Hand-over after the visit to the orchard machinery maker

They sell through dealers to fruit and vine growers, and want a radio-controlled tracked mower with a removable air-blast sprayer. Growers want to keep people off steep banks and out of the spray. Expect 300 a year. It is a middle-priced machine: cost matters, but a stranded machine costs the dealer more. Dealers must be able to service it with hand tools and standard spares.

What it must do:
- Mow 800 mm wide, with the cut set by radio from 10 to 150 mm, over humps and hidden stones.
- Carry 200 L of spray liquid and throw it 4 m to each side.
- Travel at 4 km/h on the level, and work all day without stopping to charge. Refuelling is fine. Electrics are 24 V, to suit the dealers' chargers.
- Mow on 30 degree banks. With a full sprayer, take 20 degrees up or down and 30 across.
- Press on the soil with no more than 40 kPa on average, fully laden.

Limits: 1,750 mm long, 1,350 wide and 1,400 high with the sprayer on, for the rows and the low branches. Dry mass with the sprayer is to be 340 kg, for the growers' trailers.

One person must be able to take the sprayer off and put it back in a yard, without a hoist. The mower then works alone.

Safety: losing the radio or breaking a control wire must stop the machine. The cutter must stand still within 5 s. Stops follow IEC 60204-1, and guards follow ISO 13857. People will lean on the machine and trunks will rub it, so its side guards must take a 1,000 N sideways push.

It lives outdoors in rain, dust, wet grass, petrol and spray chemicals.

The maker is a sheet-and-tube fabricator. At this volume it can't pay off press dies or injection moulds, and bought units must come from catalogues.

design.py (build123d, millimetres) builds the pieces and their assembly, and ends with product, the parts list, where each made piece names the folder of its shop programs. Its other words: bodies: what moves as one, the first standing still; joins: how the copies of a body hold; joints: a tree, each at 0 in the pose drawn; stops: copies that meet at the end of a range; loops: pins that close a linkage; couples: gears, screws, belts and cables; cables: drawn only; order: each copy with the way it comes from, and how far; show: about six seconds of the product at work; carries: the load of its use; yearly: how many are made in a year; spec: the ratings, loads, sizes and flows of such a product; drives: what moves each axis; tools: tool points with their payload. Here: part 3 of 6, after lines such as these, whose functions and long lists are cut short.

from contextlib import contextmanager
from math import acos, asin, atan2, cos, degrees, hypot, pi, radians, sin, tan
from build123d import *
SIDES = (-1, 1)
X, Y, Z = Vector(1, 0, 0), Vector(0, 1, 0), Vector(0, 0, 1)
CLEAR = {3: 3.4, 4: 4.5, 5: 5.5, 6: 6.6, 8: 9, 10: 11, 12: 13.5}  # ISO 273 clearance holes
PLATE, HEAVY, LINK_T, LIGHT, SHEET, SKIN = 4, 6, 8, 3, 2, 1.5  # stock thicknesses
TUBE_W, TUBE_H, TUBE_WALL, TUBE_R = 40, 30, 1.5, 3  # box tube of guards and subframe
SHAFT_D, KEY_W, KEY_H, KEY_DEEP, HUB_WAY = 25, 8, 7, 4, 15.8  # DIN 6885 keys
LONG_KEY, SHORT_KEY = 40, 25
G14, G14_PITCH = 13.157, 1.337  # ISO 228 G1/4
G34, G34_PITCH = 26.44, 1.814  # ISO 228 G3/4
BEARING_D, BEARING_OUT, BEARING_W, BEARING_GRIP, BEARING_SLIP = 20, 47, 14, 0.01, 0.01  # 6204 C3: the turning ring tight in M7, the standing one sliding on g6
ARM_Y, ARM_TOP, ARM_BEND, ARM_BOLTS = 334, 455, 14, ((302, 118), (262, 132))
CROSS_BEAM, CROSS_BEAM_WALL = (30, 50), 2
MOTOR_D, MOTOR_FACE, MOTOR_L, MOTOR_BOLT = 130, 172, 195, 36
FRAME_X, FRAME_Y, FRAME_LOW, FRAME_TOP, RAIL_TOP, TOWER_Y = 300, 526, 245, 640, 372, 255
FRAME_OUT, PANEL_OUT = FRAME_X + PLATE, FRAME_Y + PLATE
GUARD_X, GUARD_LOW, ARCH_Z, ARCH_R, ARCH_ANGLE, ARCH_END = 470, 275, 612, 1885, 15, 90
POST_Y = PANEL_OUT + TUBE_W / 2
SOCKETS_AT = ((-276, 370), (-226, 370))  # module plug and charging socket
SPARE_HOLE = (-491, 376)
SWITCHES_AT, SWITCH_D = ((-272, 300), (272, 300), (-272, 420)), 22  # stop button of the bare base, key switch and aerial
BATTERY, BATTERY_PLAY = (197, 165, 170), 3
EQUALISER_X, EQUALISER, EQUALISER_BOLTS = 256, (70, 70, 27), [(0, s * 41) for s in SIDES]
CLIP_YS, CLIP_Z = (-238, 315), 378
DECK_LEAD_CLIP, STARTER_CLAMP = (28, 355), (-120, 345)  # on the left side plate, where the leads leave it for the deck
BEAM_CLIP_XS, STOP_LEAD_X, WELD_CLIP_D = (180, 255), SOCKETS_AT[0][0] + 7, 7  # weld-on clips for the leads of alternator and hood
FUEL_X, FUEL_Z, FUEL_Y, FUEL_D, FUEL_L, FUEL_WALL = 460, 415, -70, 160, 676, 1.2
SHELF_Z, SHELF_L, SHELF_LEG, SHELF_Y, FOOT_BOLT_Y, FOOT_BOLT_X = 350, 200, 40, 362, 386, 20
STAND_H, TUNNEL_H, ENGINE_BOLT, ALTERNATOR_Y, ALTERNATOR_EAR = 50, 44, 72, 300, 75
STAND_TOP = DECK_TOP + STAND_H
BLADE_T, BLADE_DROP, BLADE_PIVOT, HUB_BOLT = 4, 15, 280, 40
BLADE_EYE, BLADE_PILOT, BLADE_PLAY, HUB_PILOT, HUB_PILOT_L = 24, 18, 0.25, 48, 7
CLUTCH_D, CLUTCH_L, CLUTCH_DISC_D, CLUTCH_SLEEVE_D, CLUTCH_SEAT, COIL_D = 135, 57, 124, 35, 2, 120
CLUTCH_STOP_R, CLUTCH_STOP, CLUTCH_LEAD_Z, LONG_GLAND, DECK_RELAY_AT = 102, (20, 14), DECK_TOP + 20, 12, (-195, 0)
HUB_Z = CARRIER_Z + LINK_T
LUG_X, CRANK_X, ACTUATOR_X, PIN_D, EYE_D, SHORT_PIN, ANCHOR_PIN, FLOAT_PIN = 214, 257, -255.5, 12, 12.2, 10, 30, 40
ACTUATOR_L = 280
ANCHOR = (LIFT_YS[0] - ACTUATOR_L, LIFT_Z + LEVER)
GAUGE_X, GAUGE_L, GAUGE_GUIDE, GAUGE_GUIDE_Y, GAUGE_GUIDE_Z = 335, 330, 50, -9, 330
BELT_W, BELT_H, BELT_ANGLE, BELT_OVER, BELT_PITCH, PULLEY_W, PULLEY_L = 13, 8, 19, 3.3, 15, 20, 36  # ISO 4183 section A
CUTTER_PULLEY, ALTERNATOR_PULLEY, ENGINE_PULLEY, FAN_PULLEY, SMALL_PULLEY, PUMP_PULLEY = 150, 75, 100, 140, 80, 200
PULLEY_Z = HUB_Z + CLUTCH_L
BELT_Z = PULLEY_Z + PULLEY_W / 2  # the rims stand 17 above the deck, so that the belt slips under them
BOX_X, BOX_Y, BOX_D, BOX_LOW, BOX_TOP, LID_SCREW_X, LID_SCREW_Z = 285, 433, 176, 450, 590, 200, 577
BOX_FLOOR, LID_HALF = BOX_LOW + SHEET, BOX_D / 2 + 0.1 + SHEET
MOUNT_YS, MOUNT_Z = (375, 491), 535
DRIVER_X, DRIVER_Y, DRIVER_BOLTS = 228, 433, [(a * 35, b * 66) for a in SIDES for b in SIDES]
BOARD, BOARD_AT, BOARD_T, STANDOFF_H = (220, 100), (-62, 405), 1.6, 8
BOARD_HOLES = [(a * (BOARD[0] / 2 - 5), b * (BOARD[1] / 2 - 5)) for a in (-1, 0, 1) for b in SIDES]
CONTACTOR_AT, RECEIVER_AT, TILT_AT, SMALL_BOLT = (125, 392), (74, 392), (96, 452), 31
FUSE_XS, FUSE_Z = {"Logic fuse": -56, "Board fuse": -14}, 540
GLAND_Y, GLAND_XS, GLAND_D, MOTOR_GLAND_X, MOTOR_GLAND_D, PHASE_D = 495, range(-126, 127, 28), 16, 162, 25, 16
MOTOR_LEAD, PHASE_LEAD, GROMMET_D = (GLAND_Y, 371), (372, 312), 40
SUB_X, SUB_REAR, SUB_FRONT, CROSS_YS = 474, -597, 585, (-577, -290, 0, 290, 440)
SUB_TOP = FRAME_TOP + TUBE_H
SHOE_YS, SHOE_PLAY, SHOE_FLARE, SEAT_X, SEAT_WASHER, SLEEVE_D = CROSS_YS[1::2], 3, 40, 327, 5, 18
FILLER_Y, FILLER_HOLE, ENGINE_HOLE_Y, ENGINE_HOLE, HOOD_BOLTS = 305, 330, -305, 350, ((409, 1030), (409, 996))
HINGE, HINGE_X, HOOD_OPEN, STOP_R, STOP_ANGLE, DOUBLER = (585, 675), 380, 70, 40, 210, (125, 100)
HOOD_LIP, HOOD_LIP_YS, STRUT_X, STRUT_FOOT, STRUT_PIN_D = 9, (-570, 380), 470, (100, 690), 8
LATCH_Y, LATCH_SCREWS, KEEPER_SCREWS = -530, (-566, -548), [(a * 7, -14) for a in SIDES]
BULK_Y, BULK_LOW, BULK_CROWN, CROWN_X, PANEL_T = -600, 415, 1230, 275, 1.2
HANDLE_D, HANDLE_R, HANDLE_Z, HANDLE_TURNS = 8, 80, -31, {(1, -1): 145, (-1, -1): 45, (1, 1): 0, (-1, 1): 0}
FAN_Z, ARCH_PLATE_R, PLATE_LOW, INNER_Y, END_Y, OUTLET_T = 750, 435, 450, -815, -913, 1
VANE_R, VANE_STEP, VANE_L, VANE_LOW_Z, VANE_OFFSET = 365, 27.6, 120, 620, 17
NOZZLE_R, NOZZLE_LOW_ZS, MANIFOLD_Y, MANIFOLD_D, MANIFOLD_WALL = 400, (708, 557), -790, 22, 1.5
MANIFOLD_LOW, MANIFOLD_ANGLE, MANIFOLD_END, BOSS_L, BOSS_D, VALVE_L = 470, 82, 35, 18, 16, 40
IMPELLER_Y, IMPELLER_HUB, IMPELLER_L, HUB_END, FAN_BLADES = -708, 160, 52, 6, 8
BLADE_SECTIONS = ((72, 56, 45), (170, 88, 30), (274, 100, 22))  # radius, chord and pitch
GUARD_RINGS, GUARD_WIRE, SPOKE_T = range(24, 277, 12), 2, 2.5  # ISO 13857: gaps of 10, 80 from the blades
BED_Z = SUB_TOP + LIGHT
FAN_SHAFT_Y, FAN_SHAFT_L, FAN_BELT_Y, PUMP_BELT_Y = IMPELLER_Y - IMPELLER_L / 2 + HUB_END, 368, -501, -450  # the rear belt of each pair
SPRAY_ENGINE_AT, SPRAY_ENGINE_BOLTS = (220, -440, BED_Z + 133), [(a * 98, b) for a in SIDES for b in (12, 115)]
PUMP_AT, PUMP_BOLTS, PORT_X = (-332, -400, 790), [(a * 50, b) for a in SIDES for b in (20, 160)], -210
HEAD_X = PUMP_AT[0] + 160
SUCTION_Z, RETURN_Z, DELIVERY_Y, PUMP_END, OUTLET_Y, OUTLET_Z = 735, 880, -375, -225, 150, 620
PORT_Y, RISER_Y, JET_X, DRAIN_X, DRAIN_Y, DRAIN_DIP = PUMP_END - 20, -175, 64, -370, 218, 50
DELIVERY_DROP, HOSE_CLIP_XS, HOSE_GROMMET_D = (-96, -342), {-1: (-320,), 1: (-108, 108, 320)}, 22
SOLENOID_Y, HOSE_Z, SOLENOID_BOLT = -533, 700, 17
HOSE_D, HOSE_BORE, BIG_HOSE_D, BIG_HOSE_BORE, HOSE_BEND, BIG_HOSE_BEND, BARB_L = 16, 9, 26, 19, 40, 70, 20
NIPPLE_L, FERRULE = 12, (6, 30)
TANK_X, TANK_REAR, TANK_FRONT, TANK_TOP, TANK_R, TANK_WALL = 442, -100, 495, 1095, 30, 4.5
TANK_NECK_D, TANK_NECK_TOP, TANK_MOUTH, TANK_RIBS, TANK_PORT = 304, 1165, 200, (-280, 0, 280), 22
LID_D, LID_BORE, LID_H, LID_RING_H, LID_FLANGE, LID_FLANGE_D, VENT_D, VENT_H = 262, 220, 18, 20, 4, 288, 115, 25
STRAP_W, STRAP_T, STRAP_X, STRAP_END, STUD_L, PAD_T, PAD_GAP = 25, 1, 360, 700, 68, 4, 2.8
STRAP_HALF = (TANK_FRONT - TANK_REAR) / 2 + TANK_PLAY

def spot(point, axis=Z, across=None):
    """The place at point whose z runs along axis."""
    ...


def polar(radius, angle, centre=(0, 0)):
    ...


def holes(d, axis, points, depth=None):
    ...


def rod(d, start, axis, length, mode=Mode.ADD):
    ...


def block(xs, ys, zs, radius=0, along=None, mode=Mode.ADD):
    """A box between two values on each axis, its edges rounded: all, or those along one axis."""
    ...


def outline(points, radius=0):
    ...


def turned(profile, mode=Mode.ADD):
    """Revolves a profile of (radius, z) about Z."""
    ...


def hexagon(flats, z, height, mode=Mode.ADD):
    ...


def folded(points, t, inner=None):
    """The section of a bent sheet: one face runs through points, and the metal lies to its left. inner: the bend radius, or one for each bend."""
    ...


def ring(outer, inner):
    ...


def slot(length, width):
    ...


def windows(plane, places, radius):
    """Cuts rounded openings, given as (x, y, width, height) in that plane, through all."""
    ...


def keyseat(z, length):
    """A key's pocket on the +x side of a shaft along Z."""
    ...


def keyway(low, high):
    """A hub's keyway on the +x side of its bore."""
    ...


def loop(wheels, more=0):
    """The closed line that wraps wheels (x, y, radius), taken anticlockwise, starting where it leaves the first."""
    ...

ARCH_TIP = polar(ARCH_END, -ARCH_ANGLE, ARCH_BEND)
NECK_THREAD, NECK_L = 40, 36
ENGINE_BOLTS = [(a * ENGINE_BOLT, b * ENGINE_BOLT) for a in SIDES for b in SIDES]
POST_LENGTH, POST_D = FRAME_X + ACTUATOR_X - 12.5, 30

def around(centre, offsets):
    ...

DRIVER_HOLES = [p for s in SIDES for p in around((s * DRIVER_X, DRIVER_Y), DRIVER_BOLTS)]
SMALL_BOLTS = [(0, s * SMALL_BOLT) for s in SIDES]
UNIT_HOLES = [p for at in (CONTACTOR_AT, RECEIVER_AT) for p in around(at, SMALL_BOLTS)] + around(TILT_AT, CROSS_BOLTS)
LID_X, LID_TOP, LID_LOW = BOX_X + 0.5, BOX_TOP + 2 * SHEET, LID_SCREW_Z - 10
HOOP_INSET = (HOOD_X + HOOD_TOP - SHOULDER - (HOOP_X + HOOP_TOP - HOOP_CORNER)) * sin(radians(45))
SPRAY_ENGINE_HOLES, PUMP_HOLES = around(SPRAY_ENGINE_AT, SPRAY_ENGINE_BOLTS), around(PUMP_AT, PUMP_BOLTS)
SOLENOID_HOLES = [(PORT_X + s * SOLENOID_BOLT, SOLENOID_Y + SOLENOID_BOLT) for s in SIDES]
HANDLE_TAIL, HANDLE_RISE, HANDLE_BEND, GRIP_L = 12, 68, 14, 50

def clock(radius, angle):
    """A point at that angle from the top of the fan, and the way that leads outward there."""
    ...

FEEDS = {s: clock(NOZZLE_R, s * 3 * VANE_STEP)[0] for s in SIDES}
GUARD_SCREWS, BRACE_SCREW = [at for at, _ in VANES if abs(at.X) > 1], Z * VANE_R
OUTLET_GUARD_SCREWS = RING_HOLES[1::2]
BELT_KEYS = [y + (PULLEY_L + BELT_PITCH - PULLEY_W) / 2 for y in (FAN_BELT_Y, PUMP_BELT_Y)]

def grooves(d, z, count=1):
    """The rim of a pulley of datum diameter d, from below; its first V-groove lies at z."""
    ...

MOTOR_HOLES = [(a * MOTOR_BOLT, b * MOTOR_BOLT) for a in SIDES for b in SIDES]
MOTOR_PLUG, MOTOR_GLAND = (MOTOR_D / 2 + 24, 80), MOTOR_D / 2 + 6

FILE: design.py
def make_motor_stator():
    """Finned case, brake and Hall sensors under the top cover, and a terminal box toward +x."""
    r = MOTOR_D / 2
    with BuildPart() as motor:
        turned([(0, 0), (r, 0), (r, 14), (r - 7, 14), (r - 7, 120), (r, 120), (r, 134), (r - 3, 134), (r - 3, MOTOR_L - 8), (r - 11, MOTOR_L), (0, MOTOR_L)])
        with Locations((0, 0, 67)):
            with PolarLocations(r - 5, 24):
                Box(10, 4, 108)
        block((r - 12, MOTOR_PLUG[0]), (-20, 20), (MOTOR_PLUG[1] - 25, MOTOR_PLUG[1] + 25), 5, Axis.Z)
        rod(MOTOR_GLAND_D + 5, (0, -MOTOR_GLAND, MOTOR_PLUG[1]), Y, 2 * MOTOR_GLAND)  # the phases enter by an M25 gland on either side
        turned([(0, 0), (10.1, 0), (10.1, 20), (31, 20), (31, 118), (10.1, 118), (10.1, 146), (46, 146), (46, 155), (0, 155)], Mode.SUBTRACT)
        holes(8, Z, MOTOR_HOLES, 18)
    return motor.part


def make_motor_rotor():
    with BuildPart() as rotor:
        turned([(0, -40), (9.5, -40), (9.5, 0), (10, 0), (10, 20.2), (30.5, 20.2), (30.5, 117.8), (10, 117.8), (10, 146.3), (45, 146.3), (45, 154.7), (0, 154.7)])
        block((0, 12), (-3, 3), (-6, -38))
    return rotor.part


CARBURETTOR, ENGINE_PLUG = (150, -85, 95), (-150, 60, 120)


def make_mower_engine():
    """Stands on z = 0, with its cylinder to the rear."""
    with BuildPart() as engine:
        block((-120, 120), (-120, 120), (0, 142), 45, Axis.Z)
        block((-50, 50), (-245, -100), (40, 125), 15, Axis.Y)
        for k in range(9):
            block((-68, 68), (-130 - 13 * k, -134 - 13 * k), (24, 136), 14, Axis.Y)
        block((-55, 55), (-280, -240), (35, 130), 14)
        with BuildPart() as shroud:
            extrude(Plane.XY.offset(140) * Face(loop([(0, 0, 160), (-75, -225, 40), (75, -225, 40)])), 105, dir=Z)
            fillet(shroud.edges().group_by(Axis.Z)[-1], 25)
        turned([(0, 240), (112, 240), (108, 280), (90, 295), (0, 295)])
        with Locations((0, 0, 272)):
            with PolarLocations(108, 20):
                Box(16, 14, 30, mode=Mode.SUBTRACT)
        block((105, 190), (-262, -115), (125, 235), 18)  # air cleaner
        block((60, 170), (-160, CARBURETTOR[1]), (75, 128), 8, Axis.Y)
        block((-190, -60), (-265, -130), (20, 122), 25)  # silencer
        rod(62, (ENGINE_PLUG[0] + 20, ENGINE_PLUG[1], 25), Z, 120)  # starter
        rod(22, (120, 75, 60), Z, 170)  # oil filler
        turned([(0, 0), (16.1, 0), (16.1, 22), (85, 22), (85, 120), (16.1, 120), (16.1, 160), (101, 160), (101, 205), (0, 205)], Mode.SUBTRACT)
        holes(10, Z, ENGINE_BOLTS, 20)
    return engine.part


CRANK_END = HUB_Z + 5 - STAND_TOP
CRANK_KEYS = (CRANK_END + SHORT_KEY / 2 + 10, PULLEY_Z + PULLEY_W - SHORT_KEY / 2 - 4 - STAND_TOP)


def crank_inside():
    """Journals, webs and flywheel of an engine whose take-off face is z = 0."""
    turned([(0, 0), (16, 0), (16, 22.3), (60, 22.3), (60, 52), (22, 52), (22, 90), (60, 90), (60, 119.7), (16, 119.7), (16, 161), (100, 161), (100, 204), (0, 204)])


def make_mower_crankshaft():
    with BuildPart() as crank:
        crank_inside()
        rod(32, (0, 0, 0), -Z, STAND_TOP - PULLEY_Z - PULLEY_W)
        rod(SHAFT_D, (0, 0, 0), -Z, -CRANK_END)
        for z in CRANK_KEYS:
            keyseat(z, SHORT_KEY)
        holes(12, Z, [(0, 0, CRANK_END)], 32)
    return crank.part


CLUTCH_BEARINGS, ARMATURE, HUB_BOLTS = (9, 44), (14, 19.7), [(0, s * HUB_BOLT) for s in SIDES]


def clutch_race(z, play=0):
    """The outline, from below, of a bearing on the clutch's sleeve."""
    r, half = CLUTCH_SLEEVE_D / 2 + play, 4 + play
    return [(r, z - half), (r + 5, z - half), (r + 5, z + half), (r, z + half)]


def make_clutch_rotor():
    """Keyed on the crankshaft. All parts of the clutch stand on z = 0, the blade carrier's top."""
    r, disc, face = CLUTCH_SLEEVE_D / 2, CLUTCH_DISC_D / 2, ARMATURE[1] + 0.3
    with BuildPart() as rotor:
        turned([(SHAFT_D / 2, CLUTCH_SEAT), (r, CLUTCH_SEAT), *clutch_race(CLUTCH_BEARINGS[0]), (r, face), (disc, face), (disc, 27), (r, 27), *clutch_race(CLUTCH_BEARINGS[1]),
                (r, CLUTCH_L), (SHAFT_D / 2, CLUTCH_L)])
        keyway(0, CLUTCH_L)
    return rotor.part


def make_clutch_armature():
    """Carries the cutter. The coil draws it up to the rotor; without current its springs press it down on the brake ring."""
    r, disc, pilot, (low, high) = CLUTCH_SLEEVE_D / 2 + 0.1, CLUTCH_DISC_D / 2, HUB_PILOT / 2 - 0.05, ARMATURE
    with BuildPart() as armature:
        turned([(r + 1, -HUB_PILOT_L), (pilot - 0.5, -HUB_PILOT_L), (pilot, 0.5 - HUB_PILOT_L), (pilot, 0), (52, 0), (52, low), (disc, low), (disc, high), (r, high),
                *clutch_race(CLUTCH_BEARINGS[0], 0.1)[::-1], (r, CLUTCH_SEAT + 1), (r + 1, CLUTCH_SEAT + 1)])
        holes(10, Z, HUB_BOLTS, low)
    return armature.part


def make_clutch_field():
    """The coil, the brake ring under the armature, and the arm toward -x."""
    r, coil, outer, inner, ring_top = CLUTCH_SLEEVE_D / 2 + 0.1, COIL_D / 2, CLUTCH_D / 2, CLUTCH_DISC_D / 2 + 2, ARMATURE[0] - 0.05
    with BuildPart() as field:
        turned([(r, 28), (inner, 28), (inner, ring_top), (54, ring_top), (54, 11), (outer, 11), (outer, 33), (coil, 33), (coil, 52), (r, 52), *clutch_race(CLUTCH_BEARINGS[1], 0.1)[::-1]])
        block((-CLUTCH_STOP_R - 20, 10 - coil), (-15, 15), (29, 33), 8, Axis.Z)
        windows(Plane.XY, [(-CLUTCH_STOP_R, 0, CLUTCH_STOP[0] + 4, HEAVY + 2)], 1)
    return field.part


ALTERNATOR_H = 125


def make_alternator():
    with BuildPart() as case:
        turned([(0, 0), (56, 0), (60, 8), (60, 45), (57, 45), (57, 75), (60, 75), (60, 110), (50, ALTERNATOR_H), (0, ALTERNATOR_H)])
        extrude(slot(2 * ALTERNATOR_EAR + 26, 26), 12)
        with Locations((0, 0, 93)):
            with PolarLocations(60, 16):
                Box(10, 9, 24, mode=Mode.SUBTRACT)
        turned([(0, 0), (8.6, 0), (8.6, 20), (41, 20), (41, 100), (0, 100)], Mode.SUBTRACT)
        holes(CLEAR[8], Z, [(s * ALTERNATOR_EAR, 0) for s in SIDES])
    return case.part


def make_alternator_rotor():
    z = BELT_Z - STAND_TOP
    with BuildPart() as rotor:
        turned([(0, z - PULLEY_W / 2), *grooves(ALTERNATOR_PULLEY, z), (8.5, z + PULLEY_W / 2), (8.5, 20.2), (40.5, 20.2), (40.5, 99.8), (0, 99.8)])
    return rotor.part


def make_actuator_case():
    """Its rear eye is at the origin; it pushes along Y."""
    with BuildPart() as case:
        block((-11, 11), (-13, 25), (-13, 13), 10, Axis.X)
        block((-21, 21), (20, 55), (-20, 62), 16, Axis.Y)
        rod(36, (0, 50, 0), Y, 155)
        rod(38, (0, 50, 40), Y, 85)
        rod(20.2, (0, 55, 0), Y, 160, Mode.SUBTRACT)
        holes(PIN_D + 0.1, X, [(0, 0, 0)])
    return case.part


def make_actuator_rod():
    with BuildPart() as ram:
        rod(20, (0, 110, 0), Y, ACTUATOR_L - 115)
        block((-11, 11), (ACTUATOR_L - 15, ACTUATOR_L + 13), (-13, 13), 10, Axis.X)
        holes(PIN_D + 0.1, X, [(0, ACTUATOR_L, 0)])
    return ram.part


TERMINAL, POST_H = (72, 55), 8
POSTS = [(s * TERMINAL[0], TERMINAL[1], BATTERY[2] + POST_H) for s in SIDES]


def make_battery():
    length, width, height = BATTERY
    with BuildPart() as battery:
        block((-length / 2, length / 2), (-width / 2, width / 2), (0, height), 4)
        for post in POSTS:
            rod(16, post, -Z, POST_H)
        holes(6, Z, POSTS, 11)
    return battery.part


FUSED_XS, FUSED_Z = (-22, -37, -52), 30


def make_post_fuse():
    """Its tab is bolted on a battery's post; the fused studs lie under its cap."""
    with BuildPart() as holder:
        block((-14, 9), (-9, 9), (0, LIGHT))
        block((FUSED_XS[-1] - 10, FUSED_XS[0] + 10), (-14, 14), (0, FUSED_Z), 4, Axis.Z)
        holes(CLEAR[6], Z, [(0, 0)])
    return holder.part


def footed_unit(width, length, height, feet):
    """A housing on a base plate that is tapped M4 from below."""
    with BuildPart() as unit:
        block((-width / 2, width / 2), (-length / 2, length / 2), (0, height), 4, Axis.Z)
        reach = max(y for _, y in feet) + 6
        block((-width / 2, width / 2), (-reach, reach), (0, 7), 3, Axis.Z)
        holes(4, Z, feet, 7)
    return unit.part


DRIVER, CONTACTOR, RECEIVER, TILT_SENSOR, RELAY = (88, 120, 40), (50, 50, 48), (28, 50, 16), (30, 48, 20), (30, 30, 32)


def make_motor_driver():
    with BuildPart() as driver:
        add(footed_unit(*DRIVER, DRIVER_BOLTS))
        with Locations((0, 0, 22)):
            with GridLocations(DRIVER[0], 10, 2, 11):
                Box(14, 5, 26, mode=Mode.SUBTRACT)
    return driver.part


def make_contactor():
    return footed_unit(*CONTACTOR, SMALL_BOLTS)


def make_receiver():
    return footed_unit(*RECEIVER, SMALL_BOLTS)


def make_tilt_sensor():
    return footed_unit(*TILT_SENSOR, SMALL_BOLTS)


def make_ignition_relay():
    return footed_unit(*RELAY, SMALL_BOLTS)


def make_battery_equaliser():
    return footed_unit(*EQUALISER, EQUALISER_BOLTS)


FITTING_L = 34


def panel_fitting(head):
    """A 22 mm panel part: its head, a profile on z = 0, and its threaded body behind the panel."""
    with BuildPart() as fitting:
        turned([(0, -FITTING_L), (9.5, -FITTING_L), (9.5, -16), (SWITCH_D / 2, -16), (SWITCH_D / 2, 0), *head, (0, head[-1][1])])
    return fitting.part


def make_stop_button():
    return panel_fitting([(15, 0), (15, 8), (9, 8), (9, 16), (20, 16), (20, 23), (14, 29)])


def make_board_fuse():
    return panel_fitting([(14, 0), (14, 4), (11, 4), (11, 15), (9, 17)])

def make_key_switch():
    with BuildPart() as switch:
        add(panel_fitting([(15, 0), (15, 6), (10, 10)]))
        block((-1.5, 1.5), (-11, 11), (9, 32), 5, Axis.X)
    return switch.part


def make_aerial():
    with BuildPart() as aerial:
        add(panel_fitting([(17, 0), (17, 6), (7, 12), (7, 30)]))
        rod(9, (0, 0, 22), -Y, 150)
    return aerial.part


def make_grommet(d, t):
    r, lip = d / 2, d / 2 + 1.5
    with BuildPart() as grommet:
        turned([(r - 3, -2), (lip, -2), (lip, 0), (r, 0), (r, t), (lip, t), (lip, t + 2), (r - 3, t + 2)])
    return grommet.part


def make_blanking_plug():
    r = SWITCH_D / 2
    with BuildPart() as plug:
        add(make_grommet(SWITCH_D, PLATE))
        turned([(0, PLATE), (r + 4, PLATE), (r + 4, PLATE + 2), (r, PLATE + 4), (0, PLATE + 4)])
    return plug.part


def make_module_plug():
    return panel_fitting([(16, 0), (16, 14), (12, 14), (12, 24)])


def make_charging_socket():
    return panel_fitting([(15, 0), (15, 12), (13, 14)])


CAP_TOP, CAP_VALVE_D = 9, 14


def make_fuel_cap():
    with BuildPart() as cap:
        turned([(NECK_THREAD / 2, -12), (29, -12), (29, 4), (24, CAP_TOP), (CAP_VALVE_D / 2, CAP_TOP), (CAP_VALVE_D / 2, 0), (NECK_THREAD / 2, 0)])
        with PolarLocations(32, 8):
            Cylinder(6, 30, mode=Mode.SUBTRACT)
    return cap.part


def make_cap_valve():
    """The float in its cage shuts it when petrol reaches the cap; the head there is 25 mbar at most, on 30 degrees."""
    r = CAP_VALVE_D / 2
    with BuildPart() as valve:
        turned([(0, -28), (11, -28), (11, 0), (r, 0), (r, CAP_TOP), (13, CAP_TOP), (13, CAP_TOP + 2), (10, CAP_TOP + 4), (0, CAP_TOP + 4)])
        holes(5, X, [(0, 0, -8), (0, 0, -20)])
    return valve.part


def make_fuel_cock():
    with BuildPart() as cock:
        rod(G14, (0, 0, 0), -Z, 10)
        hexagon(17, 0, 22)
        rod(8, (0, 0, 14), X, 26)
        block((-14, -8), (-3, 3), (4, 24))
        rod(5, (0, 0, -10), Z, 26, Mode.SUBTRACT)
        rod(5, (0, 0, 14), X, 26, Mode.SUBTRACT)
    return cock.part


def make_spray_engine():
    """The origin is on its crankshaft's axis, at the take-off face; the cylinder leans to +x."""
    base = BED_Z - SPRAY_ENGINE_AT[2]
    with BuildPart() as engine:
        block((-115, 115), (0, 135), (base, base + 24), 10, Axis.Z)
        block((-112, 112), (0, 142), (base + 10, 110), 45, Axis.Y)
        with Locations(Pos(0, 72, 0) * Rot(0, -25, 0)):
            block((80, 215), (-45, 45), (-45, 45), 15, Axis.X)
            for k in range(7):
                block((120 + 13 * k, 124 + 13 * k), (-64, 64), (-64, 64), 14, Axis.X)
            block((210, 245), (-48, 48), (-42, 42), 12)
        block((-135, 200), (140, 250), (-122, 140), 80, Axis.Y)  # fan shroud
        rod(200, (0, 245, 0), Y, 55)  # recoil starter
        block((-170, 70), (-5, 270), (165, 305), 35)  # fuel tank
        block((-110, 40), (30, 230), (100, 170))
        rod(62, (-85, 135, 300), Z, 26)
        block((85, 245), (-20, 125), (185, 300), 22)  # silencer
        rod(34, (190, 60, 120), Z, 80)
        block((100, 250), (150, 275), (185, 295), 25)  # air cleaner
        block((165, 225), (150, 215), (100, 190), 8)  # carburettor
        rod(44, (195, 185, 150), X, 52)
        with Locations(Rot(-90, 0, 0)):
            add(revolve(Plane.XZ * outline([(0, 0), (16.1, 0), (16.1, 22), (85, 22), (85, 120), (16.1, 120), (16.1, 160), (101, 160), (101, 205), (0, 205)]), Axis.Z, mode=Mode.PRIVATE), mode=Mode.SUBTRACT)
        holes(10, Z, [(x, y, base) for x, y in SPRAY_ENGINE_BOLTS], 20)
    return engine.part


def make_spray_crankshaft():
    with BuildPart() as crank:
        crank_inside()
        rod(SHAFT_D, (0, 0, 0), -Z, SPRAY_ENGINE_AT[1] - FAN_BELT_Y + PULLEY_W / 2)
        keyseat(BELT_KEYS[0] - SPRAY_ENGINE_AT[1], LONG_KEY)
    return crank.part


def barb(d, start, axis):
    rod(d, start, axis, BARB_L)
    rod(d - 3, Vector(start) - axis * 25, axis, 25 + BARB_L, Mode.SUBTRACT)


def nipple(start, axis):
    """A G1/4 male port for a hose's swivel nut."""
    rod(G14, start, axis, NIPPLE_L)
    rod(6, Vector(start) - axis * 25, axis, 25 + NIPPLE_L, Mode.SUBTRACT)


def make_hose_end():
    """Swivel nut, tail and crimped ferrule; its origin is the tip of the port."""
    with BuildPart() as end:
        hexagon(17, -10, 14)
        rod(19, (0, 0, 4), Z, FERRULE[1] - 4)
        rod(G14, (0, 0, 0), -Z, 10, Mode.SUBTRACT)
        extrude(Plane.XY.offset(FERRULE[0]) * ring(HOSE_D, HOSE_BORE), FERRULE[1], mode=Mode.SUBTRACT)
        holes(6, Z, [(0, 0)])
    return end.part


HEAD_TOP = 835
DELIVERY_PORT, SUCTION_PORT, RETURN_PORT = Vector(HEAD_X, DELIVERY_Y, HEAD_TOP), Vector(HEAD_X + 28, PORT_Y, SUCTION_Z), Vector(HEAD_X + 20, PORT_Y, RETURN_Z)


def make_pump():
    """Three plungers, with air vessel, regulator and gauge on its head; drawn in place."""
    x, y, z = PUMP_AT
    with BuildPart() as pump:
        block((x - 68, x + 68), (y, y + 180), (BED_Z, BED_Z + 22), 10, Axis.Z)
        block((x - 62, x + 62), (y + 6, y + 174), (BED_Z + 10, z + 68), 30, Axis.Y)
        rod(90, (x, y, z), Y, 180)
        rod(36, (x - 60, y + 90, z), -X, 10)  # oil glass
        for k in range(3):
            rod(38, (x + 50, y + 40 + 50 * k, z), X, HEAD_X - x - 60)
        block((HEAD_X - 28, HEAD_X + 28), (y + 5, PUMP_END), (SUCTION_Z - 24, HEAD_TOP), 8, Axis.Y)
        block((HEAD_X - 30, HEAD_X + 30), (y + 55, y + 115), (HEAD_TOP - 30, HEAD_TOP + 125), 28)
        block((HEAD_X - 20, HEAD_X + 20), (PUMP_END - 40, PUMP_END), (HEAD_TOP - 5, RETURN_Z + 25), 6, Axis.Y)
        rod(34, (HEAD_X, PORT_Y, RETURN_Z + 20), Z, 40)
        rod(12, (HEAD_X, PORT_Y, RETURN_Z), -X, 40)
        rod(56, (HEAD_X - 35, PORT_Y, RETURN_Z), -X, 22)
        nipple(DELIVERY_PORT, Z)
        barb(BIG_HOSE_BORE, RETURN_PORT, X)
        holes(G34, X, [SUCTION_PORT], 16)
        holes(16, X, [SUCTION_PORT], 28)
        rod(17, (HEAD_X, PORT_Y + 10, SUCTION_Z), -Y, 150, Mode.SUBTRACT)
        for at_y, top in ((DELIVERY_Y, HEAD_TOP), (PORT_Y, RETURN_Z)):
            rod(6, (HEAD_X, at_y, SUCTION_Z), Z, top - SUCTION_Z, Mode.SUBTRACT)
        rod(28.2, PUMP_AT, Y, 170, Mode.SUBTRACT)
        rod(84, (x, y + 22, z), Y, 136, Mode.SUBTRACT)
        holes(10, Z, [(a, b, BED_Z) for a, b in PUMP_HOLES], 20)
    return pump.part


def make_pump_crankshaft():
    with BuildPart() as crank:
        turned([(0, -60), (SHAFT_D / 2, -60), (SHAFT_D / 2, 0), (14, 0), (14, 22.3), (38, 22.3), (38, 157.7), (14, 157.7), (14, 169), (0, 169)])
        keyseat(BELT_KEYS[1] - PUMP_AT[1], LONG_KEY)
    return crank.part


STRAINER_L, FITTING_T, COCK_ARM, OUTLET_L, COCK_DROP = 75, 10, 25, 18, SUB_TOP - OUTLET_Z
FITTING_SEAT = [(0, -TANK_WALL), (TANK_PORT / 2, -TANK_WALL), (TANK_PORT / 2, 0), (22, 0), (22, 4), (15, FITTING_T)]


def make_strainer():
    with BuildPart() as strainer:
        turned([(0, -13), (G34 / 2, -13), (G34 / 2, 0), (20, 0), (20, 12), (28, 16), (28, STRAINER_L - 12), (16, STRAINER_L), (0, STRAINER_L)])
        barb(BIG_HOSE_BORE, (0, 0, STRAINER_L), Z)
        holes(16, Z, [(0, 0)])
    return strainer.part


def make_tank_fitting():
    with BuildPart() as fitting:
        turned([*FITTING_SEAT, (0, FITTING_T)])
        barb(BIG_HOSE_BORE, (0, 0, FITTING_T), Z)
    return fitting.part


def make_tank_outlet():
    with BuildPart() as outlet:
        turned([(8, -TANK_WALL), *FITTING_SEAT[1:-1], (19, 6), (19, OUTLET_L), (G34 / 2, OUTLET_L), (G34 / 2, 4), (8, 4)])
    return outlet.part


def make_tank_cock():
    """Hangs along Z from the tank's floor; +x leads to the pump, -x to the drain."""
    with BuildPart() as cock:
        turned([(0, 5), (G34 / 2, 5), (G34 / 2, OUTLET_L), (20, OUTLET_L), (20, COCK_DROP + 20), (0, COCK_DROP + 20)])
        rod(BIG_HOSE_D, (-COCK_ARM, 0, COCK_DROP), X, 2 * COCK_ARM)
        rod(BIG_HOSE_BORE, (-COCK_ARM - BARB_L, 0, COCK_DROP), X, 2 * (COCK_ARM + BARB_L))
        rod(28.1, (0, 0, COCK_DROP - 16), Z, 32, Mode.SUBTRACT)
        holes(16, X, [(0, 0, COCK_DROP)])
        holes(16, Z, [(0, 0, 0)], COCK_DROP)
        holes(10.1, Z, [(0, 0)])
    return cock.part


def make_cock_lever():
    """With its L-ported plug: to the pump as drawn, shut at a quarter turn, to the drain at a half."""
    with BuildPart() as lever:
        rod(28, (0, 0, COCK_DROP - 15.9), Z, 31.8)
        rod(10, (0, 0, COCK_DROP), Z, 24)
        block((-8, 8), (-8, 60), (COCK_DROP + 21, COCK_DROP + 26), 6, Axis.Z)
        rod(17, (0, 0, 0), Z, COCK_DROP + 9, Mode.SUBTRACT)
        rod(16, (0, 0, COCK_DROP), X, 20, Mode.SUBTRACT)
    return lever.part


def make_filler_basket():
    r = TANK_MOUTH / 2 - 1
    with BuildPart() as basket:
        turned([(0, -120), (r - 15, -120), (r, 0), (r + 9, 0), (r + 9, 3), (r - 1.5, 3), (r - 16.5, -118.5), (0, -118.5)])
        holes(8, Z, [polar(50, 45 * k) for k in range(8)])
    return basket.part


STRAP_STUDS = [(0, e * STRAP_HALF, STRAP_END) for e in SIDES]


def make_tank_strap():
    """Its nuts draw it down on the tank, whatever that has shrunk to."""
    y, top = STRAP_HALF - STRAP_T / 2, TANK_TOP + PAD_GAP
    with BuildPart() as strap:
        extrude(Plane.YZ * folded([(-y, STRAP_END), (-y, top), (y, top), (y, STRAP_END)], STRAP_T, TANK_R), STRAP_W / 2, both=True)
        for at in STRAP_STUDS:
            block((-8, 8), (at[1] - 2, at[1] + 2), (STRAP_END, STRAP_END + 25))
            rod(8, at, -Z, STUD_L)
    return strap.part


def make_impeller():
    """The shaft's end bears on the hub's end wall. It turns anticlockwise seen from the rear, as its engine does, and blows to the rear."""
    r, half = IMPELLER_HUB / 2, IMPELLER_L / 2
    with BuildPart() as blade:
        for radius, chord, pitch in BLADE_SECTIONS:
            with BuildSketch(Plane(spot((0, radius, 0), Y, -X) * Rot(0, 0, -pitch))):
                with BuildLine():
                    ThreePointArc((-chord / 2, -1), (0, 5), (chord / 2, -2))
                    Line((chord / 2, -2), (chord / 2, -3))
                    ThreePointArc((chord / 2, -3), (0, -1), (-chord / 2, -3))
                    Line((-chord / 2, -3), (-chord / 2, -1))
                make_face()
        loft()
    with BuildPart() as impeller:
        rod(IMPELLER_HUB, (0, 0, -half), Z, IMPELLER_L)
        with PolarLocations(0, FAN_BLADES):
            add(blade.part)
        extrude(Plane.XY.offset(HUB_END - half) * ring(2 * (r - 5), 48), IMPELLER_L, mode=Mode.SUBTRACT)
        rod(SHAFT_D, (0, 0, HUB_END - half), Z, IMPELLER_L, Mode.SUBTRACT)
        keyway(HUB_END - half, half)
        holes(CLEAR[10], Z, [(0, 0)])
    return impeller.part


def wire_guard(eyes, angles):
    """Rings welded on spokes, which lie on y = 0: long ones to the eyes, short ones at those angles."""
    with BuildPart() as guard:
        with BuildSketch(Plane.XZ):
            for radius in GUARD_RINGS:
                add(ring(2 * radius + GUARD_WIRE, 2 * radius - GUARD_WIRE))
        extrude(amount=GUARD_WIRE)
        with BuildSketch(Plane.XZ):
            for tip in eyes + [clock(GUARD_RINGS[-1] + 1.5, angle)[0] for angle in angles]:
                with Locations(Pos(tip.X, tip.Z) * Rot(0, 0, degrees(atan2(tip.Z, tip.X)))):
                    Rectangle(tip.length - GUARD_RINGS[0] + 2, 4, align=(Align.MAX, Align.CENTER))
            with Locations(*[(eye.X, eye.Z) for eye in eyes]):
                Circle(7)
        extrude(amount=-SPOKE_T)
        holes(CLEAR[6], Y, eyes)
    return guard.part


def make_intake_guard():
    return wire_guard(GUARD_SCREWS, [k * VANE_STEP for k in (-6, -5, 0, 5, 6)])


def make_outlet_guard():
    """A disc closes its middle, which has no shaft to fill it."""
    with BuildPart() as guard:
        add(wire_guard(OUTLET_GUARD_SCREWS, [90 * k + s * 15 for k in range(4) for s in SIDES]))
        rod(2 * GUARD_RINGS[0], (0, 0, 0), -Y, GUARD_WIRE)
    return guard.part


CLIP_H = MANIFOLD_Y - INNER_Y - PANEL_T


def make_pipe_clip():
    """Stands on z = 0; the pipe runs along Y."""
    mouth = MANIFOLD_D / 2 - 0.8
    with BuildPart() as clip:
        rod(12, (0, 0, 0), Z, CLIP_H)
        rod(MANIFOLD_D + 4, (0, -7, CLIP_H), Y, 14)
        holes(MANIFOLD_D + 0.05, Y, [(0, 0, CLIP_H)])
        extrude(Plane.XZ * outline([(-mouth, CLIP_H), (mouth, CLIP_H), (mouth, CLIP_H + 5), (mouth + 5, CLIP_H + 15), (-mouth - 5, CLIP_H + 15), (-mouth, CLIP_H + 5)]), 8, both=True, mode=Mode.SUBTRACT)
        holes(6, Z, [(0, 0, 0)], 10)
    return clip.part


def make_hose_clip():
    """Stands on z = 0; the hose runs along Y, and a screw through the ears draws the lined band shut."""
    z = HOSE_Z - BED_Z
    with BuildPart() as clip:
        rod(12, (0, 0, 0), Z, z)
        rod(HOSE_D + 4, (0, -8, z), Y, 16)
        block((-2.5, 2.5), (-8, 8), (z, z + 20))
        rod(7, (-5, 0, z + 15), X, 10)
        holes(HOSE_D, Y, [(0, 0, z)])
        holes(6, Z, [(0, 0, 0)], 11)
    return clip.part


def strut_line(opened):
    """From the strut's foot to its pin on the hood, when that is open by so many degrees."""
    return Vector(0, *HINGE) + (Vector(0, *HOOD_BOLTS[0]) - Vector(0, *HINGE)).rotate(Axis.X, -opened) - Vector(0, *STRUT_FOOT)


STRUT_L = strut_line(0).length


def strut_eye(z):
    rod(18, (-4.8, 0, z), X, 9.6)
    holes(STRUT_PIN_D + 0.1, X, [(0, 0, z)])


def make_strut_rod():
    with BuildPart() as ram:
        rod(8, (0, 0, 0), Z, 25)
        rod(10, (0, 0, 25), Z, STRUT_L - 60)
        strut_eye(0)
    return ram.part


def make_strut_tube():
    with BuildPart() as tube:
        rod(22, (0, 0, 35), Z, STRUT_L - 60)
        rod(8, (0, 0, STRUT_L), -Z, 25)
        rod(10.1, (0, 0, 0), Z, STRUT_L - 30, Mode.SUBTRACT)
        strut_eye(STRUT_L)
    return tube.part


SOLENOID_H = 50
SOLENOID_PORTS = {-1: (Vector(-25, 0, HOSE_Z - BED_Z), -X), 0: (Vector(), -Z), 1: (Vector(25, 0, HOSE_Z - BED_Z), X)}
SOLENOID_AT = Vector(PORT_X, SOLENOID_Y, BED_Z)


def make_solenoid_valve():
    with BuildPart() as valve:
        block((-25, 25), (-25, 25), (0, SOLENOID_H), 4, Axis.Z)
        rod(36, (0, -20, SOLENOID_H / 2), -Y, 40)
        for port in SOLENOID_PORTS.values():
            nipple(*port)
        rod(HOSE_BORE - 2, (0, 0, 15), Z, 18, Mode.SUBTRACT)
        holes(6, Z, [(x - PORT_X, y - SOLENOID_Y) for x, y in SOLENOID_HOLES], 12)
    return valve.part


def hose(points, d=HOSE_D, bore=HOSE_BORE, bend=HOSE_BEND):
    with BuildPart() as part:
        with BuildLine() as path:
            FilletPolyline(*points, radius=bend) if len(points) > 2 else Line(*points)
        sweep(Plane(points[0], z_dir=Vector(points[1]) - Vector(points[0])) * ring(d, bore), path.wire())
    return part.part


VALVE_Y = 2 * MANIFOLD_Y - (INNER_Y + PANEL_T)
HOSE_START = NIPPLE_L + FERRULE[0]


def make_spray_hose(s):
    x, z, drop = FEEDS[s].X, FAN_Z + FEEDS[s].Z, BULK_Y - PANEL_T - HOSE_BEND - 2.5  # straight through its grommet
    return hose([SOLENOID_AT + SOLENOID_PORTS[s][0] + X * s * HOSE_START, (x, SOLENOID_Y, HOSE_Z), (x, drop, HOSE_Z), (x, drop, z), (x, VALVE_Y + VALVE_L + HOSE_START, z)])


def make_delivery_hose():
    """Passes under the bed, clear of the belts and their covers."""
    reach = NIPPLE_L + FERRULE[1] + HOSE_BEND + 2
    top, low = HEAD_TOP + reach, BED_Z - reach
    return hose([DELIVERY_PORT + Z * HOSE_START, DELIVERY_PORT + Z * reach, (*DELIVERY_DROP, top), (*DELIVERY_DROP, low), SOLENOID_AT - Z * reach, SOLENOID_AT - Z * HOSE_START])


COCK_AT, RISER = Vector(PORT_X, OUTLET_Y, OUTLET_Z), Vector(SUCTION_PORT.X + STRAINER_L + BARB_L + BIG_HOSE_BEND + 5, RISER_Y, OUTLET_Z)
TO_PUMP = (RISER - COCK_AT).normalized()
SUCTION_ENDS = COCK_AT + TO_PUMP * COCK_ARM, SUCTION_PORT + X * STRAINER_L
RETURN_ENDS = (JET_X, TANK_REAR - FITTING_T, SUCTION_Z), RETURN_PORT
DRAIN_ENDS = COCK_AT - TO_PUMP * COCK_ARM, (DRAIN_X, SUB_FRONT, OUTLET_Z - DRAIN_DIP)


def big_hose(*points):
    return hose(points, BIG_HOSE_D, BIG_HOSE_BORE, BIG_HOSE_BEND)


def make_suction_hose():
    return big_hose(SUCTION_ENDS[0], RISER, (RISER.X, PORT_Y, SUCTION_Z), SUCTION_ENDS[1])


def make_return_hose():
    return big_hose(RETURN_ENDS[0], (JET_X, PORT_Y, SUCTION_Z), (JET_X, PORT_Y, RETURN_Z), RETURN_ENDS[1])


def make_drain_hose():
    """Runs outside the frame's tower, clear of the control box's lid, and ends ahead of the base, over a bucket."""
    return big_hose(DRAIN_ENDS[0], COCK_AT + TO_PUMP * ((DRAIN_Y - OUTLET_Y) / TO_PUMP.Y), (DRAIN_X, DRAIN_Y, OUTLET_Z), (DRAIN_X, CROSS_YS[-1] + TUBE_W / 2, OUTLET_Z), DRAIN_ENDS[1])


def make_ball_valve():
    with BuildPart() as valve:
        rod(G14, (0, 0, 0), -Z, 10)
        hexagon(19, 0, VALVE_L)
        nipple((0, 0, VALVE_L), Z)
        holes(6, Z, [(0, 0)])
        rod(12.1, (0, -6, 22), Y, 12, Mode.SUBTRACT)
        rod(6.1, (0, 0, 22), Y, 14, Mode.SUBTRACT)
    return valve.part


def make_valve_lever():
    with BuildPart() as lever:
        rod(12, (0, -5.9, 22), Y, 11.8)
        rod(6, (0, 0, 22), Y, 12)
        block((-6, 6), (11, 15), (14, 58), 4, Axis.Y)
        rod(6, (0, 0, 10), Z, 24, Mode.SUBTRACT)
    return lever.part


SWIVEL_Z = 72


def make_nozzle_body():
    """G1/4 shank, drip stop, and the spigot on which the head swivels."""
    with BuildPart() as body:
        hexagon(21, 0, 12)
        turned([(0, -11), (G14 / 2, -11), (G14 / 2, 0), (9, 0), (9, SWIVEL_Z - 13), (5, SWIVEL_Z - 13), (5, SWIVEL_Z + 13), (8, SWIVEL_Z + 13), (8, SWIVEL_Z + 18), (0, SWIVEL_Z + 18)])
        rod(17, (0, 0, 33), X, 18)
        rod(23, (15, 0, 33), X, 12)
        rod(5, (0, 0, -11), Z, SWIVEL_Z + 14, Mode.SUBTRACT)
        rod(4, (0, 0, SWIVEL_Z), X, 6, Mode.SUBTRACT)
    return body.part


def make_nozzle_head():
    with BuildPart() as head:
        rod(22, (0, 0, SWIVEL_Z - 12.9), Z, 25.8)
        rod(15, (0, 0, SWIVEL_Z), X, 36)
        rod(23, (32, 0, SWIVEL_Z), X, 17)
        rod(14, (49, 0, SWIVEL_Z), X, 5)
        holes(10.1, Z, [(0, 0)])
        rod(5, (0, 0, SWIVEL_Z), X, 50, Mode.SUBTRACT)
        rod(1.5, (0, 0, SWIVEL_Z), X, 60, Mode.SUBTRACT)
    return head.part


def make_tank_lid():
    r = LID_BORE / 2
    with BuildPart() as lid:
        turned([(10, 0), (r - 4, 0), (r - 4, -16), (r, -16), (r, -13), (r + 2, -13), (r + 2, -10), (r, -10), (r, 0), (r + 9, 0), (r + 9, 6), (LID_D / 2, 6), (LID_D / 2, LID_H - 5), (r + 5, LID_H), (10, LID_H)])
    return lid.part


def make_lid_ring():
    r = LID_BORE / 2
    with BuildPart() as collar:
        turned([(r, 0), (LID_FLANGE_D / 2, 0), (LID_FLANGE_D / 2, LID_FLANGE), (r + 9, LID_FLANGE), (r + 9, LID_RING_H), (r, LID_RING_H),
                (r, LID_RING_H - 10), (r + 2, LID_RING_H - 10), (r + 2, LID_RING_H - 13), (r, LID_RING_H - 13)])
    return collar.part


def make_lid_vent():
    r = VENT_D / 2
    with BuildPart() as vent:
        turned([(5, -3), (12, -3), (12, 0), (10, 0), (10, LID_H), (r, LID_H), (r, LID_H + VENT_H - 6), (r - 8, LID_H + VENT_H), (0, LID_H + VENT_H), (0, LID_H + 10), (5, LID_H + 10)])
    return vent.part


LATCH_PIN_Z, KEEPER_TOP = 10, HOOP_INSET + 8


def make_latch_base():
    """Lies on z = 0 with its pin across the origin."""
    with BuildPart() as base:
        block((LATCH_SCREWS[0] - LATCH_Y - 7, 10), (-12, 12), (0, 2))
        for s in SIDES:
            block((-8, 8), (s * 10, s * 12), (1, LATCH_PIN_Z + 5))
        rod(4, (0, -11, LATCH_PIN_Z), Y, 22)
        holes(CLEAR[4], Z, [(y - LATCH_Y, 0) for y in LATCH_SCREWS])
    return base.part


def make_latch_hook():
    catch = BULK_Y - PANEL_T - SHEET - LATCH_Y - 0.1
    with BuildPart() as hook:
        rod(11, (0, -9.9, LATCH_PIN_Z), Y, 19.8)
        block((catch - 4, 0), (-9.9, 9.9), (8, 12))
        block((catch - 4, catch), (-9.9, 9.9), (2, 10))
        block((catch + 12, -10), (-6.5, 6.5), (0, 20), 4, Axis.Z, Mode.SUBTRACT)
        holes(4.1, Y, [(0, 0, LATCH_PIN_Z)])
    return hook.part


def make_latch_keeper():
    with BuildPart() as keeper:
        block((-13, 13), (-21, KEEPER_TOP), (0, SHEET), 3, Axis.Z)
        holes(CLEAR[4], Z, KEEPER_SCREWS)
    return keeper.part


def make_crank_grip():
    r = (HANDLE_D - 0.3) / 2  # stretched onto its crank
    with BuildPart() as grip:
        turned([(r, 0), (7, 0), (8.5, GRIP_L - 3), (6, GRIP_L + 3), (0, GRIP_L + 3), (0, GRIP_L), (r, GRIP_L)])
    return grip.part


# ---------------------------------------------------------------- where each copy stands, in the order of assembly

PLACES, BODIES, JOINS, STEPS = {}, {"frame": []}, [], [[]]
JOINTS, COUPLES, STOPS = [], [], []
HALF_TURN = Rot(0, 0, 180)


def place(piece, at, body):
    PLACES.setdefault(piece, []).append(at)
    name = f"{piece}-{len(PLACES[piece])}"
    BODIES.setdefault(body, []).append(name)
    return name


def step(names, way=None, travel=0, **more):
    """way: the side that they come from, a list of moves from their place outward, or how they are laid in place; none for the first of a group."""
    how = {"in_place": way} if isinstance(way, str) else {"path": way} if isinstance(way, list) else {"from": way, "travel": travel} if way is not None else {}
    STEPS[-1].append({"put": names, **how, **more})


def fit(piece, at, way=None, travel=0, body="frame"):
    """One copy, or a list of copies that don't touch, in one step."""
    names = [place(piece, each, body) for each in (at if isinstance(at, list) else [at])]
    step(names, way, travel)
    return names if isinstance(at, list) else names[0]


def unit(parts, at, way=None, travel=0):
    """The parts of one bought unit, as (piece, body) or (piece, body, place of its own)."""
    names = [place(part[0], part[2] if len(part) > 2 else at, part[1]) for part in parts]
    step(names, way, travel)
    return names


@contextmanager
def aside(name, way=None, travel=0, **more):
    """What is built up on the bench, and then goes in as one."""
    STEPS.append([])
    yield
    steps = STEPS.pop()
    STEPS[-1].append({"group": name, "steps": steps})
    step(["@" + name], way, travel, **more)


def join(how, first, *others):
    JOINS.extend([first, other, how] for other in others)


def screws(piece, axis, points, body="frame", washer=None, then=None):
    """Screws whose heads bear at points and look along axis; then: the move that brings them there, where room is short.
    Those that go into a tapped hole, not a lock nut, are set in medium threadlocker; pipe threads take sealant."""
    if washer:
        fit(f"Washer M{washer}", [spot(p, axis) for p in points], axis, 10, body)
    lift = Vector(axis) * {None: 0, 6: 1.6, 8: 1.6, 10: 2}[washer]
    travel = int(piece.rpartition("x")[2]) + 5
    return fit(piece, [spot(Vector(p) + lift, axis) for p in points], [axis * travel, then] if then else axis, travel, body)


def bolts(piece, nut, axis, points, grip, body="frame", washer=None, then=None, both=False):
    """then: the move that brings the nuts there, or both bolts and nuts."""
    screws(piece, axis, points, body, washer, then if both else None)
    fit(nut, [spot(Vector(p) - axis * grip, -axis) for p in points], [-axis * 25, then] if then else -axis, 20, body)


def hinge(name, on, moves, at, axis, **more):
    JOINTS.append({"name": name, "type": "hinge", "on": on, "moves": moves, "at": at, "axis": axis, **more})


def hand(s):
    return "left" if s < 0 else "right"


def twin(piece, s):
    return piece if s > 0 else piece + " mirrored"


def facing(s):
    return Pos() if s > 0 else HALF_TURN


# The frame: MIG fillets
sides = {-1: fit("Side plate", Pos(-FRAME_OUT, 0, 0))}
rear_panel = fit("Rear panel", Pos(0, -FRAME_Y, 0), -Y, 50)
sides[1] = fit("Side plate", Pos(FRAME_X, 0, 0), X, 120)
panels = {-1: rear_panel, 1: fit("Front panel", HALF_TURN * Pos(0, -FRAME_Y, 0), Y, 50)}
join("weld", fit("Battery tray", Pos(0, -FRAME_Y, FRAME_LOW), -Z, 150), rear_panel, *sides.values())
rib = fit("Side rib", Pos(-FRAME_X, 0, ANCHOR[1] - POST_D / 2 - LINK_T), X, 40)
join("weld", fit("Actuator post", spot((-FRAME_X, *ANCHOR), X), Z, 280), sides[-1], rib)
join("weld", rib, sides[-1], fit("Actuator bracket", Pos(-FRAME_X, *ANCHOR), X, 40))
for e in SIDES:
    beam_at = Vector(0, e * (ARM_Y + HEAVY - CROSS_BEAM[0] / 2), ARM_TOP - CROSS_BEAM[1] / 2)
    cross_beam = fit("Cross beam", Pos(beam_at), Z, 250)
    join("weld", cross_beam, *sides.values())
BEAM_BACK = beam_at - Y * CROSS_BEAM[0] / 2  # the front beam's rear face
join("weld", cross_beam, *fit("Weld clip", [spot(BEAM_BACK + X * x, -Y, Z) for x in BEAM_CLIP_XS], -Y, 20))
for s in SIDES:
    join("weld", sides[s], *panels.values(), fit("Rod guide", Pos(s * (FRAME_OUT + GAUGE_GUIDE / 2), GAUGE_GUIDE_Y, GAUGE_GUIDE_Z), X * s, 60))
    for e in SIDES:
        arm = fit(twin("Track arm", s * e), facing(e), X * s, 170)
        seat = fit("Module seat", Pos(s * FRAME_OUT, e * SHOE_YS[1], FRAME_TOP - HEAVY) * facing(s), Z, 20)
        join("weld", sides[s], arm, seat)
        join("weld", arm, seat)
for e in SIDES:
    join("weld", fit(twin("Fuel shelf", -e), Pos(FRAME_OUT, FUEL_Y + e * SHELF_Y, SHELF_Z) * Rot(180, 0, 0), X, 220), sides[1])
for s in SIDES:
    posts = []
    for e in SIDES:
        stub = fit("Guard stub", Pos(s * FRAME_OUT, e * POST_Y, GUARD_LOW + TUBE_H / 2) * facing(s), Y * e, 50)
        posts.append(fit(twin("Guard post", s * e), Pos(s * GUARD_X, e * POST_Y, GUARD_LOW + TUBE_H / 2) * facing(e), Y * e, 50))
        join("weld", stub, panels[e], posts[-1])
    arch = fit("Guard arch", Pos(s * GUARD_X, 0, ARCH_Z), Z, 150)
    join("weld", arch, *posts)
    for e in SIDES:
        out = Vector(0, e * cos(radians(ARCH_ANGLE)), -sin(radians(ARCH_ANGLE)))
        join("weld", arch, fit("Tube cap", spot((s * GUARD_X, e * ARCH_TIP[0], ARCH_Z + ARCH_TIP[1]), out, X), out, 30))

# The control box, on rubber mounts
with aside("control box", Z, 220):
    control_box = fit("Control box", Pos())
    join("weld", control_box, *(fit("Box end", Pos(s * (BOX_X - SHEET / 2), 0, 0), X * s, 20) for s in SIDES))  # watertight TIG seams
    for e in SIDES:
        join("press", control_box, *fit("Clinch nut M5", [spot((s * LID_SCREW_X, BOX_Y + e * (BOX_D / 2 - SHEET), LID_SCREW_Z), Y * -e) for s in SIDES], Y * -e, 20))
    join("press", control_box, *fit("Standoff M3x8", [Pos(x, y, BOX_LOW) for x, y in around(BOARD_AT, BOARD_HOLES)], -Z, 20))
    for s in SIDES:
        fit("Rubber mount", [spot((s * BOX_X, y, MOUNT_Z), X * s) for y in MOUNT_YS], X * s, 20)
        screws("Bolt M6x8", X * -s, [(s * (BOX_X - SHEET), y, MOUNT_Z) for y in MOUNT_YS])
    fit("Cable gland", [spot((x, GLAND_Y, BOX_LOW), -Z) for x in GLAND_XS], -Z, 20)
    fit("Gland nut", [Pos(x, GLAND_Y, BOX_FLOOR) for x in GLAND_XS], Z, 150)
    fit("Motor gland", [spot((s * MOTOR_GLAND_X, GLAND_Y, BOX_LOW), -Z) for s in SIDES], -Z, 20)
    fit("Motor gland nut", [Pos(s * MOTOR_GLAND_X, GLAND_Y, BOX_FLOOR) for s in SIDES], Z, 150)
    fit("Motor driver", [Pos(s * DRIVER_X, DRIVER_Y, BOX_FLOOR) for s in SIDES], Z, 150)
    for piece, at in (("Contactor", CONTACTOR_AT), ("Receiver", RECEIVER_AT)):
        fit(piece, Pos(*at, BOX_FLOOR), Z, 150)
    fit("Tilt sensor", Pos(*TILT_AT, BOX_FLOOR) * Rot(0, 0, 90), Z, 150)
    screws("Button screw M4x8", -Z, [(x, y, BOX_LOW) for x, y in DRIVER_HOLES + UNIT_HOLES])
    fit("Control board", Pos(*BOARD_AT, BOX_LOW + STANDOFF_H), Z, 150)
    screws("Pan screw M3x6", Z, [(x, y, BOX_LOW + STANDOFF_H + BOARD_T) for x, y in around(BOARD_AT, BOARD_HOLES)])
    for piece, x in FUSE_XS.items():
        fit(piece, spot((x, BOX_Y + BOX_D / 2, FUSE_Z), Y, X), Y, 50)
        fit("Panel nut", spot((x, BOX_Y + BOX_D / 2 - SHEET, FUSE_Z), -Y, X), -Y, 40)
for s in SIDES:
    screws("Button screw M6x10", X * s, [(s * FRAME_OUT, y, MOUNT_Z) for y in MOUNT_YS])
for s in SIDES:
    fit("Grommet", [spot((s * FRAME_X, *at), X * s) for at in (MOTOR_LEAD, PHASE_LEAD)], X * s, 20)
    fit("Blanking plug", spot((s * FRAME_X, *SPARE_HOLE), X * s), X * s, 20)
    for y in CLIP_YS:
        fit("Cable clip", Pos(s * FRAME_X, y, CLIP_Z) * facing(-s), X * -s, 30)
    bolts("Bolt M6x16", "Lock nut M6", X * s, [(s * FRAME_OUT, y, CLIP_Z) for y in CLIP_YS], PLATE + SKIN)
fit("Cable clip", Pos(-FRAME_X, *DECK_LEAD_CLIP), X, 30)
bolts("Bolt M6x16", "Lock nut M6", -X, [(-FRAME_OUT, *DECK_LEAD_CLIP)], PLATE + SKIN)
fit("Hose clip", spot((-FRAME_X, *STARTER_CLAMP), X, Z), X, 30)
screws("Bolt M6x12", -X, [(-FRAME_OUT, *STARTER_CLAMP)])
with aside("control lid", [Z * 30, Y * 300]):  # it lifts off the rim and draws out to the front, under the module too
    control_lid = fit("Control lid", Pos(0, BOX_Y, 0))
    join("weld", control_lid, *(fit("Lid end", Pos(s * (LID_X + SHEET / 2), BOX_Y, 0), X * s, 20) for s in SIDES))
    join("glue", control_lid, fit("Lid gasket", Pos(0, BOX_Y, 0), -Z, 40))
for e in SIDES:
    screws("Button screw M5x10", Y * e, [(s * LID_SCREW_X, BOX_Y + e * LID_HALF, LID_SCREW_Z) for s in SIDES])
for piece, (x, z), e in zip(("Module plug", "Charging socket", "Stop button", "Key switch", "Aerial"), SOCKETS_AT + SWITCHES_AT, (-1, -1, 1, 1, 1)):
    fit(piece, spot((x, e * PANEL_OUT, z), Y * e, X), Y * e, 50)
    fit("Panel nut", spot((x, e * FRAME_Y, z), Y * -e, X), Y * -e, 40)


def fit_wheel(name, centre, piece, width, spindle, spacer):
    """A roller or idler with its two bearings, its axle and its spacers."""
    rim = fit(piece, spot(centre, X), body=name)
    seat = width / 2 - BEARING_W
    rings = [unit([("Bearing inner ring", "frame"), ("Bearing outer ring", name)], spot(centre + X * seat, X), X, 30)]
    axle = fit(spindle, spot(centre, X), -X, 80)
    rings.append(unit([("Bearing inner ring", "frame"), ("Bearing outer ring", name)], spot(centre - X * seat, -X), -X, 50))
    join("press", rim, *(outer for _, outer in rings))
    for a in SIDES:
        fit(spacer, spot(centre + X * a * width / 2, X * a), X * a, 30)
    hinge(name, "frame", name, centre, X)
    return rim

def fit_key(at, z, length, body):
    way = (at * Pos(1, 0, 0)).position - at.position
    return fit(f"Key 8x7x{length}", at * Pos(0, 0, z), way, 20, body)


def fit_set_screw(at, z, d, length, body):
    """Bears on the shaft, a quarter turn from the key."""
    head = (at * Pos(0, SHAFT_D / 2 + length, z)).position
    way = (head - (at * Pos(0, 0, z)).position).normalized()
    fit(f"Set screw M{d}x{length}", spot(head, way), way, 60, body)
